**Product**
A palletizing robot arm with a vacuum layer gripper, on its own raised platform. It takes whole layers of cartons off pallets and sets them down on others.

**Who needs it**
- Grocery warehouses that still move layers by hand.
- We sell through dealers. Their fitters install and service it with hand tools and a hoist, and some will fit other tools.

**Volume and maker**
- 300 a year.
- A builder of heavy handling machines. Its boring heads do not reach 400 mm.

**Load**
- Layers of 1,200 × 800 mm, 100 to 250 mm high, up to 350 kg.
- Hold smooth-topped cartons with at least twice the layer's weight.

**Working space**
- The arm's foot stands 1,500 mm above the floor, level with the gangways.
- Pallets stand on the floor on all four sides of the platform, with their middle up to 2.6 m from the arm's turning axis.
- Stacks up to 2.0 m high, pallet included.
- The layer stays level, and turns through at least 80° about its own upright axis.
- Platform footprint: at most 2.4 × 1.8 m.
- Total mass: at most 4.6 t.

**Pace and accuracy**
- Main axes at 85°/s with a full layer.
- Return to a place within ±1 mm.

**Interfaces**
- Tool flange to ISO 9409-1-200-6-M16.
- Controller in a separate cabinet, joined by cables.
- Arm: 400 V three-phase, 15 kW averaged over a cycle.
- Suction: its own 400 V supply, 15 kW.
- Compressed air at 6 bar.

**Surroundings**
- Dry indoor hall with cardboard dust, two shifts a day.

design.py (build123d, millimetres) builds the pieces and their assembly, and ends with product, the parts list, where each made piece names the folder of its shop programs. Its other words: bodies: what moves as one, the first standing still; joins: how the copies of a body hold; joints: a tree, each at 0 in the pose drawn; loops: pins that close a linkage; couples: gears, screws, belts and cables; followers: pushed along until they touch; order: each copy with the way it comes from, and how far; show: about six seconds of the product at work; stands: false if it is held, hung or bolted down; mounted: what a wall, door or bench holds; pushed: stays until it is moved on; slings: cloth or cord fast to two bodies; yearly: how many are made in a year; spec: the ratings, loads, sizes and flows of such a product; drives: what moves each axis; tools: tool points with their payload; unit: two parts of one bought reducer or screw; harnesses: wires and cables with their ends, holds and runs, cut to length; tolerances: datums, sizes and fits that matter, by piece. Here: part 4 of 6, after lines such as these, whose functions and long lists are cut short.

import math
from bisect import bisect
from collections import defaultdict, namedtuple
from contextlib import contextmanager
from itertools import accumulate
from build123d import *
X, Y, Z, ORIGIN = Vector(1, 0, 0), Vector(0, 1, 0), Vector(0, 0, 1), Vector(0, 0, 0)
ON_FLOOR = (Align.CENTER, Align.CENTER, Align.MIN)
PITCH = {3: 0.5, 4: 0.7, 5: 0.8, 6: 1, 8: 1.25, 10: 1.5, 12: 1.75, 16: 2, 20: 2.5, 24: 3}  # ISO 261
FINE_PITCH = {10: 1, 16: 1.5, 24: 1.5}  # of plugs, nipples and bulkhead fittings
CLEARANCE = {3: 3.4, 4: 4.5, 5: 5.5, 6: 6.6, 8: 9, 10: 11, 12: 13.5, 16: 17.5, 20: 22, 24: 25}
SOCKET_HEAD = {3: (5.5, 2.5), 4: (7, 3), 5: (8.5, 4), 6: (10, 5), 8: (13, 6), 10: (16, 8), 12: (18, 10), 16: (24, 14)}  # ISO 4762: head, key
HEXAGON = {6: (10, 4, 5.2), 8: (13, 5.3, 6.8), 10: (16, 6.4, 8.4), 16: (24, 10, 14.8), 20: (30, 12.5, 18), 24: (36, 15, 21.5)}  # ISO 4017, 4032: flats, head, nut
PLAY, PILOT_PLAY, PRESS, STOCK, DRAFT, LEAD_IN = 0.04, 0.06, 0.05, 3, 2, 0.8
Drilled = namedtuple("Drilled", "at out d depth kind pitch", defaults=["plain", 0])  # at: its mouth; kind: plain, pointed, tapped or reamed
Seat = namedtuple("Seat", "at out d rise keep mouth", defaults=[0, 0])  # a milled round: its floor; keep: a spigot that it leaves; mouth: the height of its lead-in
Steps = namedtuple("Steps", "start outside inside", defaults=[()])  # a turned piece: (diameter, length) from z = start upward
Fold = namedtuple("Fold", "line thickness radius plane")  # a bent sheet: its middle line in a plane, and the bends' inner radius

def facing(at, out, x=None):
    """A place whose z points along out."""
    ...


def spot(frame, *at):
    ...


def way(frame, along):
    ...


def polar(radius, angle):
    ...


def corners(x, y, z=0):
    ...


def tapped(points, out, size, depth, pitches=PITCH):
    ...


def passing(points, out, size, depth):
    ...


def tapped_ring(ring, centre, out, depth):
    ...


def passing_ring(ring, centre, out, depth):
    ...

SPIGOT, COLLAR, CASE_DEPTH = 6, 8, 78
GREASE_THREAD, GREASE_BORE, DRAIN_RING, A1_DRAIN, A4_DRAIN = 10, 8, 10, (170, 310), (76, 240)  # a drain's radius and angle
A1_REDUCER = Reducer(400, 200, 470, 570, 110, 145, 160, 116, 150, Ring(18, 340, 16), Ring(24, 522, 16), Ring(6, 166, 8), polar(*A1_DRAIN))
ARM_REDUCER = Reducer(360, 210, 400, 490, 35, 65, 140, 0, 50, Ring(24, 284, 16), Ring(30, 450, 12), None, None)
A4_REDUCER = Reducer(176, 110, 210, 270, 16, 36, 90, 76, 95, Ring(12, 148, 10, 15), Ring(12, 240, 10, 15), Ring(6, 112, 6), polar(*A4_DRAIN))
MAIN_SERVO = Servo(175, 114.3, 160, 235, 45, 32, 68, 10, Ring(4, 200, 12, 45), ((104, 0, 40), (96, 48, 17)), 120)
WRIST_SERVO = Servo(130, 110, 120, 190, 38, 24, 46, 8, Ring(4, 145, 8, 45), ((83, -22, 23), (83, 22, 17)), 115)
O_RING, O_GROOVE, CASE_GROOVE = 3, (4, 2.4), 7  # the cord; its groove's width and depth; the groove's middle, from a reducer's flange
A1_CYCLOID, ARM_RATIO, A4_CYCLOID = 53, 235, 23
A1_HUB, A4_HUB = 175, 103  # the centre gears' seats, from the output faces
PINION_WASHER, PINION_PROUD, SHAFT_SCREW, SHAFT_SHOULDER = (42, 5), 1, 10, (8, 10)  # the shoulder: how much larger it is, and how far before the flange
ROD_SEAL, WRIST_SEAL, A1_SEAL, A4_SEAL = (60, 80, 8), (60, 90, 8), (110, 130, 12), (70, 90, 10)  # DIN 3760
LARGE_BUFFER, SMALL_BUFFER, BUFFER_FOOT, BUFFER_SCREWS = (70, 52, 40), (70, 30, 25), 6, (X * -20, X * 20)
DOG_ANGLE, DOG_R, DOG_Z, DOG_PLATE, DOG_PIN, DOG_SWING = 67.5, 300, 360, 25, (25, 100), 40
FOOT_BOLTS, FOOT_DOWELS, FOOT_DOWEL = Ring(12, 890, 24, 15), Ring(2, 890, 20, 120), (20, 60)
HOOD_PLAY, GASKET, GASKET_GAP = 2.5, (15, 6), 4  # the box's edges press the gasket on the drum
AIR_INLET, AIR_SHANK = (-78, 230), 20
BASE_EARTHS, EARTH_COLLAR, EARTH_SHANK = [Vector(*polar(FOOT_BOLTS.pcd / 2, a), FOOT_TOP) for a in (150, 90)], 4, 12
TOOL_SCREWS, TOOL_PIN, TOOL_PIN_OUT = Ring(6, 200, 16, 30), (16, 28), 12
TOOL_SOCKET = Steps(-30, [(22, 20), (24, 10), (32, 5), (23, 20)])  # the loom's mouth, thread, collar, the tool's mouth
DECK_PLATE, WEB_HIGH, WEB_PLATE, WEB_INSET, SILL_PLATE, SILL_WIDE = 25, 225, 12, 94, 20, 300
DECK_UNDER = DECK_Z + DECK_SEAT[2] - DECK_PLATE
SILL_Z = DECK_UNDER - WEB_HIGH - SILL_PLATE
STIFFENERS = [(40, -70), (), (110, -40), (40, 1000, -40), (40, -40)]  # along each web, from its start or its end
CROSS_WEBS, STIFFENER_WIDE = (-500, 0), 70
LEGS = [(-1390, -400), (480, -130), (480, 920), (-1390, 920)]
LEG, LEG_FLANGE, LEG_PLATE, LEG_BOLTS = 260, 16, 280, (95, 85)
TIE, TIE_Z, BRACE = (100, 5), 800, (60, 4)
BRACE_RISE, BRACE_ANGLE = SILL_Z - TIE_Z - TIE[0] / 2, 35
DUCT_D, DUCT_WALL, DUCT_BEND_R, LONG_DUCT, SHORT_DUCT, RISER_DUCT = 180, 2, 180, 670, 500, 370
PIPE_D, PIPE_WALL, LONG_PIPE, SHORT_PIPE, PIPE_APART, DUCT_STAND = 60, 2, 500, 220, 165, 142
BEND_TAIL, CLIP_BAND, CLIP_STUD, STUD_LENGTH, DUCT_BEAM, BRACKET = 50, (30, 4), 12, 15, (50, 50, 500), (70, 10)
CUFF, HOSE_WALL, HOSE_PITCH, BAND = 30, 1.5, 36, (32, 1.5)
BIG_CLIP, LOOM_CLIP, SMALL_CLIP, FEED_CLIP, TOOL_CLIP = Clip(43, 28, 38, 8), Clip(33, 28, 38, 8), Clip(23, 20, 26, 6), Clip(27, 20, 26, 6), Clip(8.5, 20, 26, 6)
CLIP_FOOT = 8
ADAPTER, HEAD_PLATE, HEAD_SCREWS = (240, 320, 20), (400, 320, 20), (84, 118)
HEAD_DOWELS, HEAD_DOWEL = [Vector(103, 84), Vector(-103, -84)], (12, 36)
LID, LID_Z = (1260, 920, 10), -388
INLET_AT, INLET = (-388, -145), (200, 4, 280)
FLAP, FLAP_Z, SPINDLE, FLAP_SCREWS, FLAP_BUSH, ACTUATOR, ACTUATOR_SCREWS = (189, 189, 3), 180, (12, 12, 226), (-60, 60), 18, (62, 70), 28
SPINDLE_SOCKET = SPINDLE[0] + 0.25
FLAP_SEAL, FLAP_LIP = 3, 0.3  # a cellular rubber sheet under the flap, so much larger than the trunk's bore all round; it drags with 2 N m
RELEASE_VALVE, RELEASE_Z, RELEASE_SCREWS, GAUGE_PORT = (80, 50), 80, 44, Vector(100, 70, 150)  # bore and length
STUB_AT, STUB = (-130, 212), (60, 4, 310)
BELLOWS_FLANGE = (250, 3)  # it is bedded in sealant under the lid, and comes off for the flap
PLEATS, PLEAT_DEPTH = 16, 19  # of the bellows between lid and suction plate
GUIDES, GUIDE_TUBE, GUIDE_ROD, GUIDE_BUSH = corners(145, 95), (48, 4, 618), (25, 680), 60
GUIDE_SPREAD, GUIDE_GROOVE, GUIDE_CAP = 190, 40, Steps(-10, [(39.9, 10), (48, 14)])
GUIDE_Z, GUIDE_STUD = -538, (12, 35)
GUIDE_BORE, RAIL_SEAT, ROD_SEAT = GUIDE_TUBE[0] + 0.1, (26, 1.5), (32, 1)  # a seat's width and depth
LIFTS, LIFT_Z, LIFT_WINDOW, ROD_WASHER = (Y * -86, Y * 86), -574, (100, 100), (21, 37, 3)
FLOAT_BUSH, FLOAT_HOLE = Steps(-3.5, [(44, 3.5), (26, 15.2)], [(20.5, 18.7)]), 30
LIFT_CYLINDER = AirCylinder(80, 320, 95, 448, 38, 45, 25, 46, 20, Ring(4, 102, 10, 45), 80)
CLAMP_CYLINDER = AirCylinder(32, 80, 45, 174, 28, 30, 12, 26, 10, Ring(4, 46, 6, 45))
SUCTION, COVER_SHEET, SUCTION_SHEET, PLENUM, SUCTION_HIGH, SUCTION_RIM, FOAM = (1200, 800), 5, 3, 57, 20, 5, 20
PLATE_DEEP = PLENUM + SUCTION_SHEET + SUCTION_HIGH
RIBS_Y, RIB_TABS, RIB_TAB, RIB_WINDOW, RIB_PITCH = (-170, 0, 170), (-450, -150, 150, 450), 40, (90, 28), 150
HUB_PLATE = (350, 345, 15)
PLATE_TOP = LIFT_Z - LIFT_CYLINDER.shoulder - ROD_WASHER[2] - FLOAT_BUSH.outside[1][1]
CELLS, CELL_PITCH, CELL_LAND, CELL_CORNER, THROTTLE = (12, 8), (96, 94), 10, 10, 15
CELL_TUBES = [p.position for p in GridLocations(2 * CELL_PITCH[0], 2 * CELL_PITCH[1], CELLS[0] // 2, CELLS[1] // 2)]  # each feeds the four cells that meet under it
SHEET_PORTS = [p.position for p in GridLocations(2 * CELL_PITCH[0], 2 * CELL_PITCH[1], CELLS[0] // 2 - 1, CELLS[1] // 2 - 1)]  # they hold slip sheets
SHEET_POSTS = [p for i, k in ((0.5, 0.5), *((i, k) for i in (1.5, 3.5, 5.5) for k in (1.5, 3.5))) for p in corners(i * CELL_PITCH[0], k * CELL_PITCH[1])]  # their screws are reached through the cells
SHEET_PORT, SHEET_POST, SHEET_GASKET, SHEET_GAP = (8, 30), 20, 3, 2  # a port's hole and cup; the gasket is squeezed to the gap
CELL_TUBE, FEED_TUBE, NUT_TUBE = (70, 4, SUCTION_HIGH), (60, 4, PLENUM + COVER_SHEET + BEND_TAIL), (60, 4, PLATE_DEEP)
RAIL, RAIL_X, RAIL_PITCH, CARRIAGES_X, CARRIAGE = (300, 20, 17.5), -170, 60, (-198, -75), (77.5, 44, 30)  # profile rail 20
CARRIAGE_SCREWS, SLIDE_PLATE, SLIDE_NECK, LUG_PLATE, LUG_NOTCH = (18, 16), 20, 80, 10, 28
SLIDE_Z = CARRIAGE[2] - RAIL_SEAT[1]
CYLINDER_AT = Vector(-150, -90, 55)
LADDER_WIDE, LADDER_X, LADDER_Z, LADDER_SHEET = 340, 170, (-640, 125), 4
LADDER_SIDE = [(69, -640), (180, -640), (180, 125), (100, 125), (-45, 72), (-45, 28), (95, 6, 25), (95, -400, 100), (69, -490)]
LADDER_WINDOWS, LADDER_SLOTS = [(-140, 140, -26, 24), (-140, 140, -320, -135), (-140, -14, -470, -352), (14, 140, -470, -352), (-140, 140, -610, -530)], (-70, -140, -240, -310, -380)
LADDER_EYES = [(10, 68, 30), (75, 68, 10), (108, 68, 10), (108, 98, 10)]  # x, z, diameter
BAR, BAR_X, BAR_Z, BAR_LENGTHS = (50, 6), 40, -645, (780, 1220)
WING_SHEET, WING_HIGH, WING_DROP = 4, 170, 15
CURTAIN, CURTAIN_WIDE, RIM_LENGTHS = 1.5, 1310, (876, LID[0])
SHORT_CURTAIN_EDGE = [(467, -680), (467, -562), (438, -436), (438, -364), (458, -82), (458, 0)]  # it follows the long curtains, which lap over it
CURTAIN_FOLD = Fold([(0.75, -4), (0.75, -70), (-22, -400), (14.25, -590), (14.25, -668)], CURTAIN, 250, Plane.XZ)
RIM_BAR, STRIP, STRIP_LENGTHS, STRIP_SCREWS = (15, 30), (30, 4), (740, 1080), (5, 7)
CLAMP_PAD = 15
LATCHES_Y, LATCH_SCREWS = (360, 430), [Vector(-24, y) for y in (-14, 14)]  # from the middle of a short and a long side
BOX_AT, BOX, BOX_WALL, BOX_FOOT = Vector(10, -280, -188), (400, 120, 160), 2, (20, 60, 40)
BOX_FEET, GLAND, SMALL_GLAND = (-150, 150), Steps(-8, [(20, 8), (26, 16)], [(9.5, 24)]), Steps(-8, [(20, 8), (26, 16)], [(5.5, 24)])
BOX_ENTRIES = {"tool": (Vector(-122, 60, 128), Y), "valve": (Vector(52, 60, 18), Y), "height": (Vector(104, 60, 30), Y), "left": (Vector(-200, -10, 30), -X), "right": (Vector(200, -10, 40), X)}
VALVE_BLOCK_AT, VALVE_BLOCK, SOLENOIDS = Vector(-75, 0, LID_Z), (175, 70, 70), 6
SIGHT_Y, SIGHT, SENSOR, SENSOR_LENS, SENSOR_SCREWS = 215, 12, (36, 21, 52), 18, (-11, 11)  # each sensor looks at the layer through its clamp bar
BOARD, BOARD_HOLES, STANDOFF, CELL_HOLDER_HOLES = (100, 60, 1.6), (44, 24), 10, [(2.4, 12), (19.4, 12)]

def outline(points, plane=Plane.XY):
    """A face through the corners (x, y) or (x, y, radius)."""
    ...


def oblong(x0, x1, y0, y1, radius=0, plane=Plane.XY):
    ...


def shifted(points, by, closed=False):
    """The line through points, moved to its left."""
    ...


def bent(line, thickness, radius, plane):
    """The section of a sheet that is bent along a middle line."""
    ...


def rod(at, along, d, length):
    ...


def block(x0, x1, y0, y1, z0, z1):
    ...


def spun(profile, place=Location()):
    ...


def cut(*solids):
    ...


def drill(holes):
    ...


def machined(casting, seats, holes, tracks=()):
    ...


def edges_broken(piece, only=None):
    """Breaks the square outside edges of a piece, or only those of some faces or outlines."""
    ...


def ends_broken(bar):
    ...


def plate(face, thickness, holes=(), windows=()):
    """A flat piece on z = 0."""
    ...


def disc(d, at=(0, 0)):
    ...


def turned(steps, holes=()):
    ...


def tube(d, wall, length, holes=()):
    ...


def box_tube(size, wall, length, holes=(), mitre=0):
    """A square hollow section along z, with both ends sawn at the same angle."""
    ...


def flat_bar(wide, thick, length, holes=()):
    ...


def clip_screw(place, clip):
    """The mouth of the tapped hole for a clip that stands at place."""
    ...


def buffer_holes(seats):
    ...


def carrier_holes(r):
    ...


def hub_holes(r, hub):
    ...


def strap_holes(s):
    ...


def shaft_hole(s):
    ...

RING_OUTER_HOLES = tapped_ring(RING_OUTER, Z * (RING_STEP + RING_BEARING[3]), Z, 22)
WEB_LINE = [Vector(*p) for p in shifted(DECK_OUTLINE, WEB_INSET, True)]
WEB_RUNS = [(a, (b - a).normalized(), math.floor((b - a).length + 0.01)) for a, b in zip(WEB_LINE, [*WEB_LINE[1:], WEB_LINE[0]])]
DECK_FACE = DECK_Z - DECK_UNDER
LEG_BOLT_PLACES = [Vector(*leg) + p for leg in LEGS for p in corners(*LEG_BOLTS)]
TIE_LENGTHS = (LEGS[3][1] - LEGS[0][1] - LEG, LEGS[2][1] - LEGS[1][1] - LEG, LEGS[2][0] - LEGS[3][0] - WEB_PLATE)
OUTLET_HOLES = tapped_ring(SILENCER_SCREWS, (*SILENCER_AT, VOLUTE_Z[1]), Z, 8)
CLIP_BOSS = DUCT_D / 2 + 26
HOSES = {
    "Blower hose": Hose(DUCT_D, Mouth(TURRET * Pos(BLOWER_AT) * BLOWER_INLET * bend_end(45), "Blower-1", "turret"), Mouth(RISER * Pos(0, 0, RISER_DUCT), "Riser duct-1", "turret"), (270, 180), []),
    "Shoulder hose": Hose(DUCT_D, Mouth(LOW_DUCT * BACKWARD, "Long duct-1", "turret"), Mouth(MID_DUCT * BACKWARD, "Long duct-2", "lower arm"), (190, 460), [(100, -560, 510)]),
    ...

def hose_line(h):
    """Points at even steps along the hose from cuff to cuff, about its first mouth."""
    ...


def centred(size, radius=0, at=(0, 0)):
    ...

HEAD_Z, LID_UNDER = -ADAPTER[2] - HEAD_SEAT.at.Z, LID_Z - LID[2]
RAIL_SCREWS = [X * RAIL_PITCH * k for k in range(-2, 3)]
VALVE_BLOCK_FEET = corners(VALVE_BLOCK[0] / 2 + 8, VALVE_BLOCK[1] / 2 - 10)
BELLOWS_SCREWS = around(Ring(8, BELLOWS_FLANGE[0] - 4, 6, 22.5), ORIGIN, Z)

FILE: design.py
# The flap in the trunk shuts the blower off, so that the layer is let go; the parts on its spindle have z along it.
ACTUATOR_AT = facing((0, INLET[0] / 2, FLAP_Z), Y)
ACTUATOR_HOLES = tapped([spot(ACTUATOR_AT, p) for p in corners(ACTUATOR_SCREWS, ACTUATOR_SCREWS)], Y, 4, INLET[1])
RELEASE_AT = facing((INLET[0] / 2, 0, RELEASE_Z), X)
RELEASE_HOLES = tapped([spot(RELEASE_AT, p) for p in corners(RELEASE_SCREWS, RELEASE_SCREWS)], X, 4, INLET[1])
RELEASE_PORTS = [Drilled(spot(RELEASE_AT, *polar(r, a), 0), X, 24, INLET[1]) for r, a in ((0, 0), *((27, a) for a in range(0, 360, 60)))]
INLET_TRUNK_HOLES = [*ACTUATOR_HOLES, *RELEASE_HOLES, *RELEASE_PORTS, *tapped([GAUGE_PORT], X, 5, INLET[1]), *[Drilled(out * INLET[0] / 2 + Z * FLAP_Z, out, FLAP_BUSH, INLET[1]) for out in (Y, -Y)]]
SPINDLE_AT = facing((0, -INLET[0] / 2, FLAP_Z), Y)
FLAP_SPINDLE_HOLES = tapped([(0, SPINDLE[1] / 2, INLET[0] / 2 + z) for z in FLAP_SCREWS], Y, 5, SPINDLE[1])


def make_inlet_trunk():
    return box_tube(*INLET, INLET_TRUNK_HOLES)


def make_release_valve():
    """It lets air in under the shut flap."""
    bore, length = RELEASE_VALVE
    with BuildPart() as valve:
        extrude(centred((2 * RELEASE_SCREWS + 14,) * 2, 6), 6, dir=Z)
        add([rod(ORIGIN, Z, bore + 14, 0.6 * length), rod(ORIGIN, Z, bore / 2, length)])
        cut(rod(ORIGIN, Z, bore, 0.4 * length))
        drill(passing(corners(RELEASE_SCREWS, RELEASE_SCREWS), -Z, 4, 6))
    return valve.part


def make_vacuum_flap():
    return plate(centred(FLAP, 4), FLAP[2], windows=[disc(CLEARANCE[5], (0, y)) for y in FLAP_SCREWS])


def make_flap_seal():
    """Its edge wipes the trunk; it is notched round the two bushes."""
    wide = INLET[0] - 2 * INLET[1] + 2 * FLAP_LIP
    return plate(centred((wide, wide), INLET[1] + FLAP_LIP), FLAP_SEAL, windows=[*[disc(12, (0, y)) for y in FLAP_SCREWS], *[centred((16, 4), at=(0, k * (FLAP[1] / 2 + 2))) for k in (-1, 1)]])


def make_flap_spindle():
    return flat_bar(*SPINDLE, FLAP_SPINDLE_HOLES)


def make_flap_bush():
    with BuildPart() as bush:
        add([rod(ORIGIN, Z, FLAP_BUSH + 6, 1.2), rod(ORIGIN, Z, FLAP_BUSH - 0.2, (INLET[0] - FLAP[1]) / 2 - 0.5)])
        Box(SPINDLE_SOCKET, SPINDLE_SOCKET, SPINDLE[2], mode=Mode.SUBTRACT)
    return bush.part


def actuator_port(k):
    return Vector(ACTUATOR[0] / 2, 0, 36 + 20 * k)


def make_flap_actuator():
    with BuildPart() as case:
        extrude(centred((2 * ACTUATOR_SCREWS + 14,) * 2, 6), 6, dir=Z)
        add(rod(ORIGIN, Z, *ACTUATOR))
        cut(rod(ORIGIN, Z, 24.1, 40), rod(Z * 30, Z, 40.1, 10))
        drill(passing(corners(ACTUATOR_SCREWS, ACTUATOR_SCREWS), -Z, 4, 6))
    return case.part


def make_flap_actuator_hub():
    with BuildPart() as hub:
        add([rod(Z, Z, 24, 38), rod(Z * 30.05, Z, 40, 9.9)])
        Box(SPINDLE_SOCKET, SPINDLE_SOCKET, SPINDLE[2] - INLET[0] + 1, align=ON_FLOOR, mode=Mode.SUBTRACT)
    return hub.part


def make_inlet_cover():
    return plate(centred((INLET[0], INLET[0]), 2 * INLET[1]), INLET[1], windows=[disc(DUCT_D - 2 * DUCT_WALL)])


def make_feed_stub():
    return tube(*STUB)


def make_feed_tube():
    return tube(*FEED_TUBE)


def make_nut_tube():
    return tube(*NUT_TUBE)


def make_bellows_flange():
    wide, thick = BELLOWS_FLANGE
    return plate(centred((wide, wide), 12), thick, passing(BELLOWS_SCREWS, -Z, 6, thick), [disc(DUCT_D + 0.3)])


def make_bellows_spigot():
    return tube(DUCT_D, STUB[1], BEND_TAIL)


def bellows(d):
    """Folded up, between two cuffs."""
    length = LID_UNDER - PLATE_TOP - 2 * BEND_TAIL
    skin = [(d / 2, -CUFF), *[(d / 2 + PLEAT_DEPTH * (k % 2), 3 + (length - 6) * k / (2 * PLEATS)) for k in range(2 * PLEATS + 1)], (d / 2, length + CUFF)]
    with BuildPart() as piece:
        revolve(outline(skin + [(r + HOSE_WALL, z) for r, z in skin[::-1]], Plane.XZ), Axis.Z)
    return piece.part


def make_large_bellows():
    return bellows(DUCT_D)


def make_small_bellows():
    return bellows(PIPE_D)


GUIDE_TUBE_HOLES = tapped([(0, GUIDE_TUBE[0] / 2, GUIDE_GROOVE + z) for z in (0, GUIDE_SPREAD)], Y, 4, GUIDE_TUBE[1] + 1)


def make_guide_tube():
    return tube(*GUIDE_TUBE, GUIDE_TUBE_HOLES)


def make_guide_cap():
    return turned(GUIDE_CAP)


def make_guide_bush():
    """The tip of a screw stands in its groove."""
    d = GUIDE_TUBE[0] - 2 * GUIDE_TUBE[1] - 0.3
    return turned(Steps(0, [(d, GUIDE_GROOVE - 2.2), (31, 4.4), (d, GUIDE_BUSH - GUIDE_GROOVE - 2.2)], [(GUIDE_ROD[0] + 0.2, GUIDE_BUSH)]))


GUIDE_ROD_HOLES = tapped([ORIGIN], -Z, GUIDE_STUD[0], 24)
HUB_SEATS = [Seat(p + Z * (HUB_PLATE[2] - ROD_SEAT[1]), Z, ROD_SEAT[0], ROD_SEAT[1] + 1) for p in GUIDES]
HUB_PLATE_HOLES = tapped([s.at for s in HUB_SEATS], Z, GUIDE_STUD[0], HUB_PLATE[2] - ROD_SEAT[1])


def make_guide_rod():
    return plate(disc(GUIDE_ROD[0]), GUIDE_ROD[1], GUIDE_ROD_HOLES)


def make_guide_stud():
    with BuildPart() as stud:
        Cylinder(GUIDE_STUD[0] / 2, GUIDE_STUD[1], align=(Align.CENTER, Align.CENTER, Align.MAX))
    return stud.part


def hub_blank():
    return plate(centred(HUB_PLATE, 20), HUB_PLATE[2], windows=[*[centred((100, 120), 20, X * x) for x in (-95, 95)], *[disc(FLOAT_HOLE, p) for p in LIFTS]])


def make_hub_plate():
    return machined(hub_blank(), HUB_SEATS, HUB_PLATE_HOLES)


def make_float_bush():
    return turned(FLOAT_BUSH)


def nut_ways():
    """A socket spanner reaches the piston rods' nuts from below."""
    return [disc(NUT_TUBE[0] - 2 * NUT_TUBE[1], p) for p in LIFTS]


def cell_ways():
    return [disc(CELL_TUBE[0] - 2 * CELL_TUBE[1], p) for p in CELL_TUBES]


def make_cover_sheet():
    return plate(centred(SUCTION), COVER_SHEET, windows=[disc(DUCT_D - 2 * STUB[1], INLET_AT), disc(FEED_TUBE[0] + 0.3, STUB_AT), *nut_ways()])


def make_plate_rib():
    half = SUCTION[0] / 2 - SUCTION_RIM
    tabs = [(x + k * RIB_TAB / 2, z) for x in RIB_TABS for k in (-1, 1) for z in (0, -SUCTION_SHEET)[::-k]]
    return plate(outline([(-half, 0), *tabs, (half, 0), (half, PLENUM), (-half, PLENUM)]), SUCTION_RIM, windows=[centred(RIB_WINDOW, 12, (RIB_PITCH * k, PLENUM / 2)) for k in range(-3, 4)])


def make_seat_sheet():
    slots = [centred((RIB_TAB + 0.3, SUCTION_RIM + 0.3), at=(x, y)) for x in RIB_TABS for y in RIBS_Y]
    return plate(centred([size - 2 * SUCTION_RIM - 0.3 for size in SUCTION]), SUCTION_SHEET,
                 windows=[*cell_ways(), disc(FEED_TUBE[0] - 2 * FEED_TUBE[1], STUB_AT), *[disc(NUT_TUBE[0] + 0.3, p) for p in LIFTS], *slots])


def make_sheet_gasket():
    return plate(centred(SUCTION), SHEET_GASKET, windows=[*cell_ways(), *[disc(SHEET_POST + 6, p) for p in SHEET_POSTS + SHEET_PORTS]])


def make_suction_sheet():
    throttles = [disc(THROTTLE, p + corner) for p in CELL_TUBES for corner in corners(*[CELL_LAND / 2 + CELL_CORNER] * 2)]
    return plate(centred(SUCTION), SUCTION_SHEET, windows=[*throttles, *[disc(SHEET_PORT[0], p) for p in SHEET_PORTS], *[disc(7, p) for p in SHEET_POSTS]])


def make_suction_foam():
    with BuildPart() as foam:
        extrude(centred(SUCTION), FOAM, dir=Z)
        with BuildSketch():
            with GridLocations(*CELL_PITCH, *CELLS):
                RectangleRounded(CELL_PITCH[0] - CELL_LAND, CELL_PITCH[1] - CELL_LAND, CELL_CORNER)
            with Locations(*SHEET_PORTS):
                Circle(SHEET_PORT[1] / 2 + CELL_LAND, mode=Mode.SUBTRACT)
                Circle(SHEET_PORT[1] / 2)
        extrude(amount=FOAM, mode=Mode.SUBTRACT)
    return foam.part


def make_long_plate_rim():
    return flat_bar(PLATE_DEEP, SUCTION_RIM, SUCTION[0])


def make_short_plate_rim():
    return flat_bar(PLATE_DEEP, SUCTION_RIM, SUCTION[1] - 2 * SUCTION_RIM)


def make_cell_tube():
    return tube(*CELL_TUBE)


SHEET_POST_HIGH = SUCTION_HIGH + SHEET_GAP
SHEET_POST_HOLES = tapped([ORIGIN], -Z, 6, 13)


def make_sheet_post():
    return plate(disc(SHEET_POST), SHEET_POST_HIGH, SHEET_POST_HOLES)


def cylinder_holes(c):
    return tapped_ring(c.mount, ORIGIN, Z, 17)


def cylinder_port(c, k):
    return Vector(0, -c.square / 2, (-c.cap / 2 if k else c.cap / 2 - c.length) - c.lock)


def air_cylinder(c):
    """ISO 15552; its front face lies on z = 0."""
    with BuildPart() as barrel_part:
        for z in (-c.cap, -c.length):
            extrude(Pos(0, 0, z - c.lock) * centred((c.square, c.square), c.square / 10), c.cap, dir=Z)
        if c.lock:
            extrude(centred((c.square, c.square), c.square / 10), c.lock - 2, dir=-Z)
        extrude(centred((c.square - 3, c.square - 3), c.square / 8), c.lock + c.length, dir=-Z)
        Cylinder(c.collar / 2, 0.7 * c.shoulder, align=ON_FLOOR)
        cut(rod(-Z * (c.lock + c.cap), -Z, c.bore, c.length - 2 * c.cap), rod(Z * c.shoulder, -Z, c.rod + 0.1, c.shoulder + c.lock + c.cap))
        drill(cylinder_holes(c))
    return barrel_part.part


def piston_rod(c):
    with BuildPart() as piston:
        with Locations((0, 0, c.cap - c.length - c.lock)):
            Cylinder(c.bore / 2 - 0.1, c.length - 2 * c.cap - c.stroke, align=ON_FLOOR)
            Cylinder(c.rod / 2, c.length + c.lock - c.cap + c.shoulder, align=ON_FLOOR)
        add(rod(Z * c.shoulder, Z, c.thread, 2 * c.thread))
    return piston.part


def make_lift_cylinder():
    return air_cylinder(LIFT_CYLINDER)


def make_lift_piston_rod():
    return piston_rod(LIFT_CYLINDER)


def make_clamp_cylinder():
    return air_cylinder(CLAMP_CYLINDER)


def make_clamp_piston_rod():
    return piston_rod(CLAMP_CYLINDER)


def make_cylinder_bracket():
    return plate(oblong(-24, CYLINDER_AT.Z, -28, 28), LUG_PLATE, passing_ring(CLAMP_CYLINDER.mount, ORIGIN, -Z, LUG_PLATE), [disc(CLAMP_CYLINDER.collar + 0.3), oblong(-30, 0, -7, 7)])


def make_slide_lug():
    """Its tongue stands in the slide plate's notch."""
    shoulder, tongue = CYLINDER_AT.Z - SLIDE_Z - SLIDE_PLATE, LUG_NOTCH / 2 - 0.15
    half = [(-17, -25), (shoulder, -25), (shoulder, -tongue), (shoulder + SLIDE_PLATE, -tongue)]
    return plate(outline(half + [(x, -y) for x, y in half[::-1]]), LUG_PLATE, windows=[disc(CLEARANCE[CLAMP_CYLINDER.thread])])


def rail_bar(length, play):
    w, waist, h = RAIL[1] / 2 + play, 7.3 + play, RAIL[2]
    half = [(w, -play), (w, 0.45 * h), (waist, 0.58 * h), (waist, 0.68 * h), (w, 0.8 * h), (w, h + play)]
    return Solid.extrude(outline(half + [(-y, z) for y, z in half[::-1]], Plane.YZ.offset(-length / 2)), X * length)


def make_clamp_rail():
    with BuildPart() as rail:
        add(rail_bar(RAIL[0], 0))
        with Locations(*[p + Z * RAIL[2] for p in RAIL_SCREWS]):
            CounterBoreHole(3, 4.75, 8.5)
    return rail.part


CARRIAGE_HOLES = tapped(corners(*CARRIAGE_SCREWS, CARRIAGE[2]), Z, 5, 7)


def make_rail_carriage():
    length, wide, high = CARRIAGE
    with BuildPart() as carriage:
        add([block(-25, 25, -wide / 2, wide / 2, 4.6, high), block(-length / 2, length / 2, 1 - wide / 2, wide / 2 - 1, 4.6, high - 1.5)])
        cut(rail_bar(length, 0.05))
        drill(CARRIAGE_HOLES)
    return carriage.part


def slide_plate_blank():
    half, back, neck, front = LADDER_WIDE / 2 - LADDER_SHEET, CARRIAGES_X[0] - 32, LADDER_SIDE[4][0], LADDER_X - 2 * LADDER_SHEET - 2
    right = [(back, -SLIDE_NECK / 2, 5), (neck, -SLIDE_NECK / 2, 25), (neck, -half), (front, -half)]
    notch = centred((76, LUG_NOTCH), 12, (neck, CYLINDER_AT.Y))
    return plate(outline(right + [(x, -y, *r) for x, y, *r in right[::-1]]), SLIDE_PLATE, SLIDE_PLATE_HOLES, [notch, *[oblong(25, 120, y - 50, y + 50, 20) for y in (-88, 88)]])


def make_slide_plate():
    return edges_broken(slide_plate_blank())


SLIDE_PLATE_HOLES = passing([X * x + p for x in CARRIAGES_X for p in corners(*CARRIAGE_SCREWS)], -Z, 5, SLIDE_PLATE)
WING_AT, SENSOR_AT = facing((BAR_X + BAR[0] / 2, 0, BAR_Z - WING_DROP), X), Pos(BAR_X + BAR[0] / 2 + WING_SHEET, SIGHT_Y, BAR_Z + SENSOR_LENS) * Rot(0, 0, -90)
SENSOR_HOLES = tapped([(SIGHT_Y + y, WING_DROP + SENSOR_LENS, WING_SHEET) for y in SENSOR_SCREWS], Z, 4, WING_SHEET)
LADDER_CLIPS = [facing((LADDER_X - 4, LADDER_WIDE / 2, z), Y, -Z) for z in (70, -190)]
CLAMP_LADDER_HOLES = passing([clip_screw(p, SMALL_CLIP) for p in LADDER_CLIPS], Y, 6, LADDER_SHEET)
LADDER_FOLD = Fold(shifted([(x, k * LADDER_WIDE / 2) for k in (-1, 1) for x in (-60, LADDER_X)[::-k]], LADDER_SHEET / 2), LADDER_SHEET, 6, Plane.XY.offset(LADDER_Z[0]))


def ladder_blank():
    with BuildPart() as ladder:
        extrude(bent(*LADDER_FOLD), LADDER_Z[1] - LADDER_Z[0], dir=Z)
        extrude(outline(LADDER_SIDE, Plane.XZ), LADDER_WIDE, both=True, mode=Mode.INTERSECT)
        for y0, y1, z0, z1 in LADDER_WINDOWS:
            extrude(oblong(y0, y1, z0, z1, 12, Plane.YZ), LADDER_X, dir=X, mode=Mode.SUBTRACT)
        for z in LADDER_SLOTS:
            extrude(oblong(115, 148, z - 28, z + 28, 8, Plane.XZ), LADDER_WIDE, both=True, mode=Mode.SUBTRACT)
        cut(*[rod((x, -LADDER_WIDE, z), Y, d, 2 * LADDER_WIDE) for x, z, d in LADDER_EYES])
        drill(CLAMP_LADDER_HOLES)
    return ladder.part


def make_clamp_ladder():
    return edges_broken(ladder_blank())


def wing(length):
    """It spreads the ladder's push along the clamp bar."""
    half, top = length / 2 - 10, LADDER_WIDE / 2 + 10
    rise = (WING_HIGH - 30) / (half - top)
    windows = [outline([(k * top, 42, 8), (k * (top + (WING_HIGH - 76) / rise), 42, 5), (k * top, WING_HIGH - 34, 8)][::k]) for k in (1, -1)]
    eyes = [disc(8, (k * (top + run), WING_HIGH - 17 - rise * run)) for run in range(20, round(half - top) - 30, 90) for k in (1, -1)]
    return plate(outline([(-half, 0), (half, 0), (half, 30), (top, WING_HIGH), (-top, WING_HIGH), (-half, 30)]), WING_SHEET, SENSOR_HOLES,
                 [*windows, *eyes, oblong(-140, 140, 50, WING_HIGH - 40, 12), disc(SIGHT, (SIGHT_Y, WING_DROP))])


def make_long_wing():
    return wing(BAR_LENGTHS[1])


def make_short_wing():
    return wing(BAR_LENGTHS[0])


def strip_screws(k):
    """Their places from the middle of a short (0) or a long (1) side."""
    return [(STRIP_LENGTHS[k] - 50) * (i / (STRIP_SCREWS[k] - 1) - 0.5) for i in range(STRIP_SCREWS[k])]


CLAMP_BAR_HOLES = [[*tapped([(-BAR[0] / 2, 0, BAR_LENGTHS[k] / 2 + y) for y in strip_screws(k)], -X, 6, BAR[1]), Drilled(Vector(-BAR[0] / 2, 0, BAR_LENGTHS[k] / 2 + SIGHT_Y), -X, SIGHT, BAR[0])] for k in (0, 1)]
RIM_BAR_HOLES = [tapped([(RIM_BAR[0] / 2, 0, RIM_LENGTHS[k] / 2 + y) for y in strip_screws(k)], X, 6, RIM_BAR[0]) for k in (0, 1)]
STRIP_Z = -LID[2] - RIM_BAR[1] / 2


def make_short_clamp_bar():
    return ends_broken(box_tube(*BAR, BAR_LENGTHS[0], CLAMP_BAR_HOLES[0]))


def make_long_clamp_bar():
    return ends_broken(box_tube(*BAR, BAR_LENGTHS[1], CLAMP_BAR_HOLES[1]))


def make_short_rim_bar():
    return flat_bar(*RIM_BAR, RIM_LENGTHS[0], RIM_BAR_HOLES[0])


def make_long_rim_bar():
    return flat_bar(*RIM_BAR, RIM_LENGTHS[1], RIM_BAR_HOLES[1])


def curtain_strip(k):
    return plate(centred((STRIP_LENGTHS[k], STRIP[0]), 3), STRIP[1], windows=[disc(SIGHT, (SIGHT_Y, 0)), *[disc(CLEARANCE[6], (y, 0)) for y in strip_screws(k)]])


def clamp_pad(k):
    """It alone touches the goods: the strip's screw heads lie deep in its holes."""
    return plate(centred((STRIP_LENGTHS[k], STRIP[0]), 3), CLAMP_PAD, windows=[disc(CLAMP_PAD + 1, (y, 0)) for y in (SIGHT_Y, *strip_screws(k))])


def make_short_pad():
    return clamp_pad(0)


def make_long_pad():
    return clamp_pad(1)


def short_strip_blank():
    return curtain_strip(0)


def make_short_strip():
    return edges_broken(short_strip_blank())


def long_strip_blank():
    return curtain_strip(1)


def make_long_strip():
    return edges_broken(long_strip_blank())


def make_toggle_latch():
    """Shut: its jaw presses a curtain's top strip."""
    face = CURTAIN + STRIP[1]
    with BuildPart() as latch:
        extrude(oblong(-31, -1, -21, 21, 4), 3, dir=Z)
        extrude(outline([(-17, 3), (-3, 3), (-3, 36, 5), (-17, 36, 5)], Plane.XZ), 7, both=True)
        extrude(bent([(-5, 14), (face + 1.5, 14), (face + 1.5, STRIP_Z - 8)], 3, 3, Plane.XZ), 5, both=True)
        add(spun([(0, 30), (4, 30), (4, 40), (6.5, 40), (6.5, 70, 4), (0, 70)], Pos(-10, 0, 0)))
        drill(passing(LATCH_SCREWS, -Z, 5, 3))
    return latch.part


def curtain(k):
    with BuildPart() as cloth:
        extrude(bent(*CURTAIN_FOLD), CURTAIN_WIDE / 2, both=True)
        if not k:
            extrude(outline(SHORT_CURTAIN_EDGE + [(-y, z) for y, z in SHORT_CURTAIN_EDGE[::-1]], Plane.YZ), 50, both=True, mode=Mode.INTERSECT)
        drill([*passing([(-5, y, z) for y in strip_screws(k) for z in (STRIP_Z, BAR_Z)], -X, 6, 30), Drilled(Vector(-5, SIGHT_Y, BAR_Z), -X, SIGHT, 30)])
    return cloth.part


def make_short_curtain():
    return curtain(0)


def make_long_curtain():
    return curtain(1)


BOX_FOOT_HOLES = tapped([Z * BOX_FOOT[2]], Z, 8, 18)
BOX_LID_HOLES = tapped([(x, -BOX[1] / 2, z) for x in (14 - BOX[0] / 2, BOX[0] / 2 - 14) for z in (14, BOX[2] - 14)], -Y, 5, 12)
BOX_BOARD = facing((0, BOX[1] / 2 - 6, BOX[2] / 2 + 20), -Y)
BOX_BOARD_HOLES = tapped([spot(BOX_BOARD, p) for p in corners(*BOARD_HOLES)], -Y, 3, 5)


def make_box_foot():
    return flat_bar(*BOX_FOOT, BOX_FOOT_HOLES)


def make_terminal_box():
    wide, deep, high = BOX
    with BuildPart() as case:
        Box(wide, deep, high, align=ON_FLOOR)
        offset(amount=-BOX_WALL, openings=case.faces().sort_by(Axis.Y)[0], kind=Kind.INTERSECTION)
        add([block(h.at.X - 13, h.at.X + 13, h.at.Y, h.at.Y + 14, h.at.Z - 13, h.at.Z + 13) for h in BOX_LID_HOLES])
        add([rod(h.at, Y, 10, 5) for h in BOX_BOARD_HOLES])
        drill([*BOX_LID_HOLES, *BOX_BOARD_HOLES, *passing([X * x for x in BOX_FEET], -Z, 8, BOX_WALL), *[Drilled(at, out, GLAND.outside[0][0], BOX_WALL) for at, out in BOX_ENTRIES.values()]])
    return case.part


def make_terminal_box_lid():
    with BuildPart() as lid:
        extrude(oblong(-BOX[0] / 2 - 2, BOX[0] / 2 + 2, -2, BOX[2] + 2, 4, Plane.XZ.offset(BOX[1] / 2)), 6, dir=-Y)
        fillet(lid.faces().sort_by(Axis.Y)[0].edges(), 2)
        drill(passing([h.at for h in BOX_LID_HOLES], Y, 5, 6))
    return lid.part


def make_cable_gland():
    return turned(GLAND)


def make_small_cable_gland():
    return turned(SMALL_GLAND)


def valve_port(valve, k, twin=0):
    """twin: one of two outlets of the same port. The last place holds the plug and the air supply."""
    return Vector(VALVE_BLOCK[0] * (valve - SOLENOIDS / 2) / (SOLENOIDS + 1), 30 * k - 15 + 7.5 * twin, VALVE_BLOCK[2])


def make_valve_block():
    length, wide, high = VALVE_BLOCK
    with BuildPart() as valves:
        Box(length + 32, wide, 8, align=ON_FLOOR)
        Box(length, wide, high / 2, align=ON_FLOOR)
        with GridLocations(length / (SOLENOIDS + 1), 1, SOLENOIDS + 1, 1):
            Box(length / (SOLENOIDS + 1) - 2, wide - 6, high, align=ON_FLOOR)
        drill(passing(VALVE_BLOCK_FEET, -Z, 5, 8))
    return valves.part


def laser_sensor():
    wide, thick, high = SENSOR
    with BuildPart() as sensor:
        extrude(oblong(-wide / 2, wide / 2, -high / 2, high / 2, 4, Plane.XZ), thick, dir=Y)
        add(rod((0, 11, high / 2), Z, 12, 12))
        drill([*passing([X * x for x in SENSOR_SCREWS], -Y, 4, thick), Drilled(-Z * SENSOR_LENS, -Y, SIGHT - 2, 1)])
    return sensor.part


def make_layer_sensor():
    return laser_sensor()


def make_height_sensor():
    return laser_sensor()


# ================================================================ Standard fasteners
def cap_screw(size, length):
    head, key = SOCKET_HEAD[size]
    with BuildPart() as screw:
        Cylinder(head / 2, size, align=ON_FLOOR)
        with BuildSketch(Plane.XY.offset(size)):
            RegularPolygon(key / 2, 6, major_radius=False)
        extrude(amount=-0.55 * size, mode=Mode.SUBTRACT)
        add(rod(ORIGIN, -Z, size, length))
    return screw.part


def hexagon_bolt(size, length):
    with BuildPart() as bolt:
        with BuildSketch():
            RegularPolygon(HEXAGON[size][0] / 2, 6, major_radius=False)
        extrude(amount=HEXAGON[size][1])
        add(rod(ORIGIN, -Z, size, length))
    return bolt.part


def nut(size, thin=False):
    with BuildPart() as piece:
        with BuildSketch():
            RegularPolygon(HEXAGON[size][0] / 2, 6, major_radius=False)
            Circle(size / 2, mode=Mode.SUBTRACT)
        extrude(amount=size / 2 if thin else HEXAGON[size][2])
    return piece.part


def make_flange_dowel():
    return turned(Steps(0, [TOOL_PIN]))


def make_foot_dowel():
    return turned(Steps(0, [FOOT_DOWEL]))


def diamond_pin(size, shank, play):
    """The second of two dowels: its head is relieved along x, which points to the first, and takes up four times its play that way."""
    d, length = size
    with BuildPart() as pin:
        add(turned(Steps(0, [(d - play, length)])))
        add(rod(Z * LEAD_IN, Z, d, shank - LEAD_IN))
        with BuildSketch(Plane.XY.offset(shank)):
            Circle(d)
            Polygon((0.35 * d, 0), (0, 0.6 * d), (-0.35 * d, 0), (0, -0.6 * d), mode=Mode.SUBTRACT)
        extrude(amount=length, mode=Mode.SUBTRACT)
    return pin.part


def make_foot_diamond_pin():
    return diamond_pin(FOOT_DOWEL, DECK_FACE, 0.1)


def make_head_diamond_pin():
    return diamond_pin(HEAD_DOWEL, ADAPTER[2], PILOT_PLAY)


def make_head_dowel():
    return turned(Steps(0, [HEAD_DOWEL]))


def make_dog_pin():
    """ISO 8735: a puller screws into its outer end."""
    return turned(Steps(0, [DOG_PIN]), tapped([Z * DOG_PIN[1]], Z, 16, 24))


def make_rod_washer():
    return plate(disc(ROD_WASHER[1]), ROD_WASHER[2], windows=[disc(ROD_WASHER[0])])


# ================================================================ What each piece is
YELLOW, BLACK, GREY, WHITE, SILVER = "#f5dc0a paint", "#141416 paint", "#565c68 paint", "#f0f0ee paint", "#d3d7e0 paint"
IRON, CAST_ALU, STEEL, SHAFT_STEEL, GEAR_STEEL = "ductile iron", "aluminium A356", "mild steel S235", "alloy steel 42CrMo4", "case-hardening steel 16MnCr5"
ALU, ALU_SHEET, ALU_SECTION = "aluminium 6061-T6", "aluminium 5052-H32", "aluminium 6063-T6"
pieces = {}


def made(material, finish, *names):
    for name in names:
        pieces[name] = {"folder": name.lower().replace(" ", "_"), "material": material, "finish": finish}


def female(holes):
    return [{"male": False, "d": h.d, "pitch": h.pitch, "from": h.at, "to": h.at - h.out * h.depth} for h in holes if h.kind == "tapped"]


def male(size, start, end, pitches=PITCH):
    return [{"male": True, "d": size, "pitch": pitches[size], "from": start, "to": end}]


def bought(name, what, material, finish, grams, threads=None, **more):
    pieces[name] = {"bought": what, "material": material, "finish": finish, "grams": grams, **({"threads": threads} if threads else {}), **more}


made(STEEL, GREY, "Deck", "Sill", "Front web", "Corner web", "Side web", "Back web", "Cross web", "Stiffener", "Leg flange", "Leg web", "Leg plate", "Left tie", "Right tie", "Back tie", "Brace")
made(IRON, YELLOW, "Base", "Turret", "Lower arm")
made(IRON, BLACK, "Forearm")
made(CAST_ALU, YELLOW, "Elbow plate", "Lower rod", "Upper rod", "Wrist housing")
made(STEEL, BLACK, "Base drum", "Drum front", "Connector panel", "Connector hood", "Panel leg", "Duct bracket", "Cable post", "Motor strap")
made(GEAR_STEEL, "ground steel", "A1 centre gear", "A4 centre gear", "A1 pinion", "A4 pinion")
made("structural steel S355", "blackened steel", "Keeper plate", "Pinion washer", "Stop dog", "Centring ring", "Float bush")
made("steel C45", "blackened steel", "A1 cable tube", "A4 cable tube")
made(SHAFT_STEEL, YELLOW, "Rod pin", "Wrist trunnion")
made(SHAFT_STEEL, "blackened steel", "Tool flange", "Balancer pin")
made(ALU, YELLOW, "Rod cap", "Elbow cover", "Level block")
made("stainless steel 304", "stainless steel", "Cap shim", "Trunnion shim")
made("FR4", "green", "Battery board", "Gripper board")
made(ALU, "aluminium", "Blower carrier", "Duct plate", "Adapter plate", "Guide cap", "Hub plate")
made(ALU, SILVER, "Head plate", "Tower cheek", "Tower web", "Outrigger", "Hood lid", "Cylinder bracket", "Slide lug", "Slide plate", "Box foot")
made(ALU_SECTION, SILVER, "Long duct", "Short duct", "Riser duct", "Inlet spigot", "Long pipe", "Short pipe", "Duct beam", "Hood beam", "Beam block", "Inlet trunk", "Feed stub",
     "Short clamp bar", "Long clamp bar", "Short rim bar", "Long rim bar")
made(ALU_SECTION, "aluminium", "Feed tube", "Nut tube", "Bellows spigot", "Long plate rim", "Short plate rim", "Cell tube", "Sheet post", "Flap spindle")
made(ALU_SECTION, BLACK, "Guide tube")
made(ALU_SHEET, SILVER, "Inlet cover", "Clamp ladder", "Long wing", "Short wing", "Cylinder saddle")
made(ALU_SHEET, "aluminium", "Hose guide", "Socket shelf", "Conduit guard", "Vacuum flap", "Bellows flange", "Cover sheet", "Plate rib", "Seat sheet", "Suction sheet", "Short strip", "Long strip")
made("hardened shaft steel", "ground steel", "Guide rod")
made("fabric", "#b9c5dc fabric", "Short curtain", "Long curtain")
made("foam", "black foam", "Suction foam", "Sheet gasket", "Flap seal")
made("rubber EPDM", "black rubber", "Short pad", "Long pad")

for size, r, what, kilos in (("A1", A1_REDUCER, f"hollow cycloidal reducer {A1_CYCLOID}:1, 9000 N m, with sealed main bearings for 44 kN m", (75, 95, 9)),
                             ("Arm", ARM_REDUCER, f"cycloidal reducer {ARM_RATIO}:1, 10500 N m, with sealed taper roller main bearings for 29 kN m", (44, 80, 1.3)),
                             ("A4", A4_REDUCER, f"hollow cycloidal reducer {A4_CYCLOID}:1, 1200 N m, with sealed main bearings for 4.9 kN m", (10, 10, 2))):
    bought(f"{size} reducer case", what, "steel", YELLOW, 1000 * kilos[0])
    bought(f"{size} reducer carrier", what, "steel", "blackened steel", 1000 * kilos[1], female(carrier_holes(r)))
    bought(f"{size} reducer input", what, "steel", "ground steel", 1000 * kilos[2], r.hub and female(hub_holes(r, A1_HUB if r is A1_REDUCER else A4_HUB)))
SERVO_PARTS = ("housing", "stator", "brake", "encoder", "rotor")
for size, what, kilos in (("Main", "AC servo motor 400 V, 52 N m at 27 A up to 1500 rpm (8.2 kW), peak 125 N m at 66 A, top speed 3400 rpm, with shaft seal, 24 V spring brake 70 N m and absolute encoder", (8, 11, 4.5, 1, 10)),
                          ("Wrist", "AC servo motor 400 V, 15 N m at 8 A up to 1500 rpm (2.4 kW), peak 38 N m at 21 A, top speed 3400 rpm, with shaft seal, 24 V spring brake 16 N m and absolute encoder", (3.5, 2.6, 2, 0.6, 3.5))):
    for part, material, finish, kilo in zip(SERVO_PARTS, ("aluminium", "copper", "steel", "aluminium", "steel"), (BLACK, "copper", "zinc steel", "dark grey paint", "ground steel"), kilos):
        holes = {"rotor": shaft_hole, "housing": strap_holes}.get(part)
        bought(f"{size} servo {part}", what, material, finish, 1000 * kilo, holes and female(holes(MAIN_SERVO if size == "Main" else WRIST_SERVO)))
for ring, grams in (("outer", 178), ("inner", 362)):
    bought(f"Taper bearing {ring} ring", "taper roller bearing 30210, 50 x 90 x 21.75", "bearing steel 100Cr6", "ground steel", grams)

for ring, grams, holes in (("outer", 15500, RING_OUTER_HOLES), ("inner", 10000, [])):
    bought(f"Elbow bearing {ring} ring", "sealed crossed roller bearing 250 x 420 x 42, bolted", "bearing steel 100Cr6", "ground steel", grams, female(holes))
for name, seal in (("Rod seal", ROD_SEAL), ("Wrist seal", WRIST_SEAL), ("A1 seal", A1_SEAL), ("A4 seal", A4_SEAL)):
    bought(name, "rotary shaft seal {} x {} x {}, type A, NBR".format(*seal), "rubber NBR", "black rubber", seal[1] // 2)
for name, finish, grams in (("Balancer cylinder", BLACK, 26000), ("Balancer rod", "chrome", 6500)):
    bought(name, "hydropneumatic balancer cylinder 84/40 x 340, pulling 60 kN, with two gas accumulators", "steel", finish, grams)
for name, size, grams in (("A1 buffer", SMALL_BUFFER, 130), ("A2 buffer", LARGE_BUFFER, 300), ("A3 buffer", SMALL_BUFFER, 130), ("Level buffer", LARGE_BUFFER, 300)):
    bought(name, "stop buffer {} x {} x {}, polyurethane 92 Shore A on a steel foot".format(*size), "polyurethane", "white plastic", grams)
bought("Box gasket", "self-adhesive closed-cell EPDM foam tape {} x {}".format(*GASKET), "foam", "black foam", 18)
bought("Reducer end cap", "sealing end cap 210 x 8, NBR", "rubber NBR", "black rubber", 350)
bought("Trunnion plug", "sealing end cap 50 x 8, NBR", "rubber NBR", "black rubber", 15)
for name in ("Vent plug", "Drain plug"):
    bought(name, "screw plug DIN 908 M10x1, with sealant", "steel", "zinc steel", 6, male(GREASE_THREAD, ORIGIN, -Z * 8, FINE_PITCH))
bought("Grease nipple", "grease nipple DIN 71412 A M10x1", "steel", "zinc steel", 8, male(GREASE_THREAD, ORIGIN, -Z * 7, FINE_PITCH))
bought("Panel socket", "heavy-duty bulkhead socket, size 16 B, 32 contacts, 500 V 16 A, coded", "aluminium", "grey paint", 190)
bought("Motor socket", "heavy-duty modular bulkhead socket, size 16 B, 690 V, 12 contacts of 40 A and 12 of 16 A", "aluminium", "grey paint", 260)
bought("Tool socket", "bulkhead feed-through M23, 16 contacts, 8 A, screwed in by M24x1.5", "brass", "nickel", 70, male(TOOL_SOCKET.outside[1][0], ORIGIN, -Z * TOOL_SOCKET.outside[1][1], FINE_PITCH))
bought("Mains socket", "heavy-duty bulkhead socket, size 16 B, 4 contacts, 690 V 80 A", "aluminium", "grey paint", 190)
bought("Earth stud", "earthing weld stud M6, with its nut", "steel", "zinc steel", 10)
bought("Earth bolt", "screw-in earthing stud M8 to M6, with toothed collar and nut", "steel", "zinc steel", 15, male(8, ORIGIN, -Z * EARTH_SHANK))
bought("Air inlet", "push-in bulkhead fitting M16x1.5 for 8 mm hose", "brass", "nickel", 60, male(16, ORIGIN, -Z * AIR_SHANK, FINE_PITCH))
pieces["Inlet nut"] = {"bought": "ISO4035 M16x1.5"}
bought("Board standoff", "hexagon standoff M3 x 10, male and female", "brass", "nickel", 2, male(3, ORIGIN, -Z * 4) + female(tapped([Z * STANDOFF], Z, 3, 7)))
bought("Conduit clip", f"conduit clip {BIG_CLIP.bore}", "PA6", "black plastic", 35)
bought("Loom clip", f"conduit clip {LOOM_CLIP.bore}", "PA6", "black plastic", 30)
bought("Cable clip", f"conduit clip {SMALL_CLIP.bore}", "PA6", "black plastic", 18)
bought("Feed clip", f"conduit clip {FEED_CLIP.bore}", "PA6", "black plastic", 16)
bought("Tool cable clip", f"conduit clip {TOOL_CLIP.bore}", "PA6", "black plastic", 15)
bought("Blower", "radial blower 400 V 11 kW, 2000 m3/h at 0.12 bar", "aluminium", "#dededb paint", 130000, female(OUTLET_HOLES))
bought("Blower silencer", "spiral-seamed duct silencer 160 x 950, flanged, with its stay and two bands", "steel", "zinc steel", 16000)
bought("Vacuum pump", "side channel vacuum pump 400 V 2.2 kW, with filter, relief valve and 24 V release valve", "aluminium", SILVER, 32000)
bought("Motor starter", "enclosed double motor starter 400 V 15 kW, with a 24 V contactor and a motor-protective circuit breaker for each lead, 20 A and 5 A", "steel", "grey paint", 12000)
bought("Half bend", "pressed duct bend 180, 45 degrees", ALU_SHEET, SILVER, 580)
bought("Quarter bend", "pressed duct bend 180, 90 degrees", ALU_SHEET, SILVER, 1000)
bought("Duct clip", "two-screw pipe clip 180 with M12 stud and boss", "steel", "zinc steel", 800, male(CLIP_STUD, -X * DUCT_STAND, -X * (DUCT_STAND + STUD_LENGTH)) + female(tapped([X * CLIP_BOSS], X, CLIP_STUD, STUD_LENGTH + 2)))
bought("Pipe clip", "two-screw pipe clip 60 with M12 stud", "steel", "zinc steel", 330, male(CLIP_STUD, X * (CLIP_BOSS - PIPE_APART), X * (CLIP_BOSS - PIPE_APART - STUD_LENGTH)))
bought("Large hose clip", "stepped hose-to-pipe band clip 180", "stainless steel 304", "stainless steel", 260)
bought("Small hose clip", "stepped hose-to-pipe band clip 60", "stainless steel 304", "stainless steel", 100)
for name, h in HOSES.items():
    stretched = round(1.45 * HOSE_PITCH * len(hose_line(h)), -2)  # it is fitted partly pushed together, and gives what the axes ask
    bought(name, f"compressible wire-wound suction hose {h.d}, polyurethane-coated fabric, {stretched:.0f} long when stretched", "fabric", "#ecece4 plastic" if h.d == DUCT_D else "#eadcd6 plastic", 1800 if h.d == DUCT_D else 900, flexible=True)
for name, d, grams in (("Large bellows", DUCT_D, 450), ("Small bellows", PIPE_D, 170)):
    bought(name, f"pleated suction bellows {d} with wire rings, polyurethane-coated fabric, 100 to 480 between its cuffs", "fabric", "black fabric", grams, flexible=True)
for name, c, what, grams in (("Lift", LIFT_CYLINDER, "ISO air cylinder 80 x 320, cushioned, rod end M20 coarse, 3016 N at 6 bar, with a spring-applied rod lock that holds 5 kN and is freed by air", (6300, 2250)),
                             ("Clamp", CLAMP_CYLINDER, "ISO air cylinder 32 x 80, cushioned, rod end M10 coarse, 483 N at 6 bar", (530, 200))):
    bought(f"{name} cylinder", what, "aluminium", "anodised aluminium", grams[0], female(cylinder_holes(c)))
    bought(f"{name} piston rod", what, "steel", "chrome", grams[1], male(c.thread, Z * c.shoulder, Z * (c.shoulder + 2 * c.thread)))
for name, grams, holes in (("Clamp rail", 660, []), ("Rail carriage", 300, CARRIAGE_HOLES)):
    bought(name, "profile rail and carriage 20, standard, 300 long, 17.8 kN", "bearing steel", "ground steel", grams, female(holes))
for name, grams in (("Flap actuator", 420), ("Flap actuator hub", 110)):
    bought(name, "pneumatic rotary actuator 90 degrees, 5 N m at 6 bar, flanged, square drive 12", "aluminium", "anodised aluminium", grams)
bought("Flap bush", "damper bearing bush 18, for a square spindle 12", "acetal (POM)", "white plastic", 2)
bought("Guide bush", "polymer linear plain bush 25 x 40 x 60, with a retaining groove", "acetal (POM)", "white plastic", 65)
bought("Terminal box", "sheet steel terminal box 400 x 160 x 120", "steel", WHITE, 2700, female([*BOX_LID_HOLES, *BOX_BOARD_HOLES]))
bought("Terminal box lid", "lid for terminal box 400 x 160", "steel", WHITE, 800)
bought("Cable gland", "push-in cable gland 20, for 7 to 10", "PA6", "black plastic", 7)
bought("Small cable gland", "push-in cable gland 20, for 4 to 6", "PA6", "black plastic", 8)
bought("Valve block", "valve terminal 24 V, six 5/2 solenoid valves with exhaust throttles, four with twin outlets, a 1 bar regulator plate for lowering, and a vacuum switch", "aluminium", "dark grey paint", 1500)
bought("Release valve", "air-piloted vacuum release valve DN80, flanged, shut by its spring", "aluminium", "anodised aluminium", 550)
bought("Layer sensor", "laser distance switch 24 V PNP, flat, M12 socket", "ABS", "black plastic", 50)
bought("Height sensor", "laser distance sensor 24 V, 100 to 600 mm, 0 to 10 V, flat, M12 socket", "ABS", "black plastic", 50)
bought("Toggle latch", "over-centre toggle latch, 1 kN, with a plastic grip", "steel", "zinc steel", 90)
pieces["Guide stud"], pieces["Rod washer"] = {"bought": "ROD M{}x{}".format(*GUIDE_STUD)}, {"bought": f"ISO7089 M{LIFT_CYLINDER.thread}"}
for name, size in (("Flange dowel", TOOL_PIN), ("Foot dowel", FOOT_DOWEL), ("Head dowel", HEAD_DOWEL)):
    pieces[name] = {"bought": "ISO2338 {}x{}".format(*size)}
bought("Dog pin", "hardened dowel pin {} m6 x {} with puller thread, 60 HRC, ISO 8735".format(*DOG_PIN), "bearing steel 100Cr6", "ground steel", 350)
for name, size, grams in (("Foot diamond pin", FOOT_DOWEL, 110), ("Head diamond pin", HEAD_DOWEL, 25)):
    bought(name, "hardened diamond locating pin {} x {}".format(*size), "steel", "ground steel", grams)

# ================================================================ Where each copy lies, in the order of assembly
at, bodies, joins, order = defaultdict(list), defaultdict(list, ground=[]), [], []
benches = [order]


def copy_of(name, link, place):
    at[name].append(place)
    bodies[link].append(copy := f"{name}-{len(at[name])}")
    return copy


def step(copies, direction, travel, then=None):
    """then: a further move on the way out, or a list of them."""
    way_in = {"path": [direction * travel, *(then if isinstance(then, list) else [then])]} if then else {"from": direction, "travel": travel}
    benches[-1].append({"put": copies, **(way_in if benches[-1] else {})})
    return copies


def put(name, link, place, direction=None, travel=60, then=None, **fastened):
    """One copy, which comes along its own z unless told otherwise; fastened: weld=[copies], press=[copies] and so on."""
    copy, = step([copy_of(name, link, place)], direction or way(place, Z), travel, then)
    joins.extend([copy, other, how] for how, others in fastened.items() for other in others)
    return copy


def unit(parts, place, direction=None, travel=200):
    """The parts (name, link) of one bought unit."""
    return step([copy_of(name, link, place) for name, link in parts], direction or way(place, Z), travel)


@contextmanager
def aside(name, direction, travel):
    """What is built on a bench and goes in as one."""
    benches.append([])
    yield
    order.append({"group": name, "steps": benches.pop()})
    step(["@" + name], direction, travel)


def screws(link, frame, holes, grip, length, kind="Cap screw", singly=False, last_from=None, travel=0, locked=False):
    """A screw for each tapped hole, through a piece of thickness grip."""
    name, by_way = f"{kind} M{holes[0].d}x{length}" + " with thread lock" * (locked or grip < holes[0].d), defaultdict(list)
    pieces[name] = {"bought": f"{'ISO4762' if kind == 'Cap screw' else 'ISO4017'} M{holes[0].d}x{length}"}
    for k, h in enumerate(holes):
        by_way[tuple(h.out), k * singly].append(copy_of(name, link, frame * facing(h.at + h.out * grip, h.out)))
    for (out, k), copies in by_way.items():
        step(copies, way(frame, out), travel or length + 2, last_from if k == (len(holes) - 1) * singly else None)


def nuts(link, size, places, then=None):
    pieces[f"Nut M{size}"] = {"bought": f"ISO4032 M{size}"}
    for place in places:
        step([copy_of(f"Nut M{size}", link, place)], way(place, Z), 1.5 * size + 2, then)


def clip_on(link, place, clip=BIG_CLIP, length=20, sheet=0, then=None, direction=None):
    """A screwed clip, as a hold of a harness; on a thin sheet it has a nut."""
    copy = put({BIG_CLIP: "Conduit clip", LOOM_CLIP: "Loom clip", SMALL_CLIP: "Cable clip", FEED_CLIP: "Feed clip", TOOL_CLIP: "Tool cable clip"}[clip], link, place, direction, 30 if direction else 10)
    screws(link, place, tapped([Y * clip.offset], Z, clip.screw, length), CLIP_FOOT, length, locked=True)
    if sheet:
        nuts(link, clip.screw, [place * facing((0, clip.offset, -sheet), -Z)], then)
    return {"by": copy, "at": spot(place, 0, 0, clip.height), "along": way(place, X)}


def board_on(name, link, place):
    step([copy_of("Board standoff", link, place * Pos(p)) for p in corners(*BOARD_HOLES)], way(place, Z), 10)
    put(name, link, place * Pos(0, 0, STANDOFF), travel=20)
    screws(link, place, tapped(corners(*BOARD_HOLES, STANDOFF), Z, 3, 7), BOARD[2], 6)


def o_ring_on(link, place, bore, direction, travel):
    name = f"O-ring {bore}x{O_RING}"
    pieces[name] = {"bought": f"ORING {bore}x{O_RING}", "material": "rubber NBR"}
    put(name, link, place, direction, travel)


def seal_case(r, link, place):
    o_ring_on(link, place * Pos(0, 0, r.flange_to + CASE_GROOVE), r.case - 5, way(place, Z), r.length)


def servo(size, s, link, axis, place):
    """A motor with the O-ring in its flange."""
    unit([(f"{size} servo {part}", f"{axis} rotor" if part == "rotor" else link) for part in SERVO_PARTS], place)
    o_ring_on(link, place * Pos(0, 0, O_GROOVE[1] / 2), s.o_ring, way(place, -Z), s.reach + 5)


def buffers_on(name, link, frame, seats):
    for seat in seats:
        put(name, link, frame * seat, travel=30)
        screws(link, frame, buffer_holes([seat]), BUFFER_FOOT, 20)


def grease_ports(link, fill, vent, travel=10):
    put("Grease nipple", link, fill, travel=10)
    put("Vent plug", link, vent, travel=travel)


def taper_bearing(place, outer, inner, seat, direction):
    ring, _ = unit([("Taper bearing outer ring", outer), ("Taper bearing inner ring", inner)], place, direction, 60)
    joins.append([ring, seat, "press"])
    return _


def build_platform():
    legs = []
    for x, y in LEGS:
        foot = put("Leg plate", "ground", Pos(x, y, 0))
        leg_web = put("Leg web", "ground", Pos(x, y, SILL_PLATE), weld=[foot])
        flanges = [put("Leg flange", "ground", Pos(x, y + k * (LEG - LEG_FLANGE) / 2, SILL_PLATE), Y * k, weld=[foot, leg_web]) for k in (-1, 1)]
        legs.append((*flanges, leg_web))
    runs = [facing((LEGS[0][0], LEGS[0][1] + LEG / 2, TIE_Z), Y), facing((LEGS[1][0], LEGS[1][1] + LEG / 2, TIE_Z), Y), facing((LEGS[3][0] + WEB_PLATE / 2, LEGS[3][1], TIE_Z), X)]
    ties = [put(name, "ground", run, Z, 500, weld=ends) for name, run, ends in zip(("Left tie", "Right tie", "Back tie"), runs, ([legs[0][1], legs[3][0]], [legs[1][1], legs[2][0]], [legs[3][2], legs[2][2]]))]
    for (x, y), leg in zip(LEGS, legs):
        put("Leg plate", "ground", Pos(x, y, SILL_Z - SILL_PLATE), weld=leg)
    sill = put("Sill", "ground", Pos(0, 0, SILL_Z))
    screws("ground", Pos(0, 0, SILL_Z), tapped(LEG_BOLT_PLACES, Z, 20, 0), SILL_PLATE, 65, "Hexagon bolt")
    for p in corners(*LEG_BOLTS, SILL_Z - SILL_PLATE):
        nuts("ground", 20, [facing(p + leg, -Z) for leg in LEGS], X * p.X)
    for tie, run, length in zip(ties, runs, TIE_LENGTHS):
        for along in (way(run, Z), way(run, -Z)):
            foot = facing(spot(run, 0, 0, length / 2) + Z * TIE[0] / 2 + along * 55, Z, along)
            put("Brace", "ground", foot * Rot(0, BRACE_ANGLE, 0), way(foot, Y), 200, weld=[tie, sill])
    middle, webs = Z * (SILL_Z + SILL_PLATE + WEB_HIGH / 2), []
    for name, (start, along, length), stiffeners in zip(("Front web", "Corner web", "Side web", "Back web", "Cross web"), WEB_RUNS, STIFFENERS):
        out = along.cross(Z)
        webs.append(put(name, "ground", facing(start + out * WEB_PLATE / 2 + middle, along, Z), Z, 240, weld=[sill]))
        for s in stiffeners:
            put("Stiffener", "ground", facing(start + along * (s % length) + out * (WEB_PLATE + STIFFENER_WIDE / 2) + Z * (SILL_Z + SILL_PLATE), Z, out), Z, 240, weld=[sill, webs[-1]])
    webs += [put("Cross web", "ground", facing(Vector(x, WEB_LINE[0].Y) + middle, Y, Z), Z, 240, weld=[webs[0], webs[3]]) for x in CROSS_WEBS]
    put("Deck", "ground", Pos(0, 0, DECK_UNDER), weld=webs)


def hollow_drive(axis, r, place, case_link, carrier_link, carrier_place, hub, blank):
    """A hollow reducer with its cable tube and centre gear."""
    parts = [copy_of(f"{axis} reducer case", case_link, place), copy_of(f"{axis} reducer carrier", carrier_link, carrier_place), copy_of(f"{axis} reducer input", f"{axis} gear", place)]
    step(parts, Z, 60)
    seal_case(r, case_link, place)
    o_ring_on(carrier_link, carrier_place * Pos(*r.drain, O_GROOVE[1] / 2), DRAIN_RING, -Z, 12)
    put(f"{axis} cable tube", carrier_link, carrier_place * Pos(0, 0, -SPIGOT), -Z, 260, press=[parts[1]])
    put(f"{axis} centre gear", f"{axis} gear", place * Pos(0, 0, hub), travel=90)
    screws(f"{axis} gear", place, hub_holes(r, hub), blank.inside[0][1], 25 if r is A1_REDUCER else 20, locked=True)


def geared_servo(axis, size, s, link, place):
    with aside(f"{axis} motor", Z, 90):
        servo(size, s, link, axis, place)
        face = -Z * (s.reach + PINION_PROUD)
        put(f"{axis} pinion", f"{axis} rotor", place * Pos(face), -Z, 70)
        put("Pinion washer", f"{axis} rotor", place * facing(face, -Z), travel=10)
        screws(f"{axis} rotor", place, shaft_hole(s), PINION_PROUD + PINION_WASHER[1], 20, "Hexagon bolt")
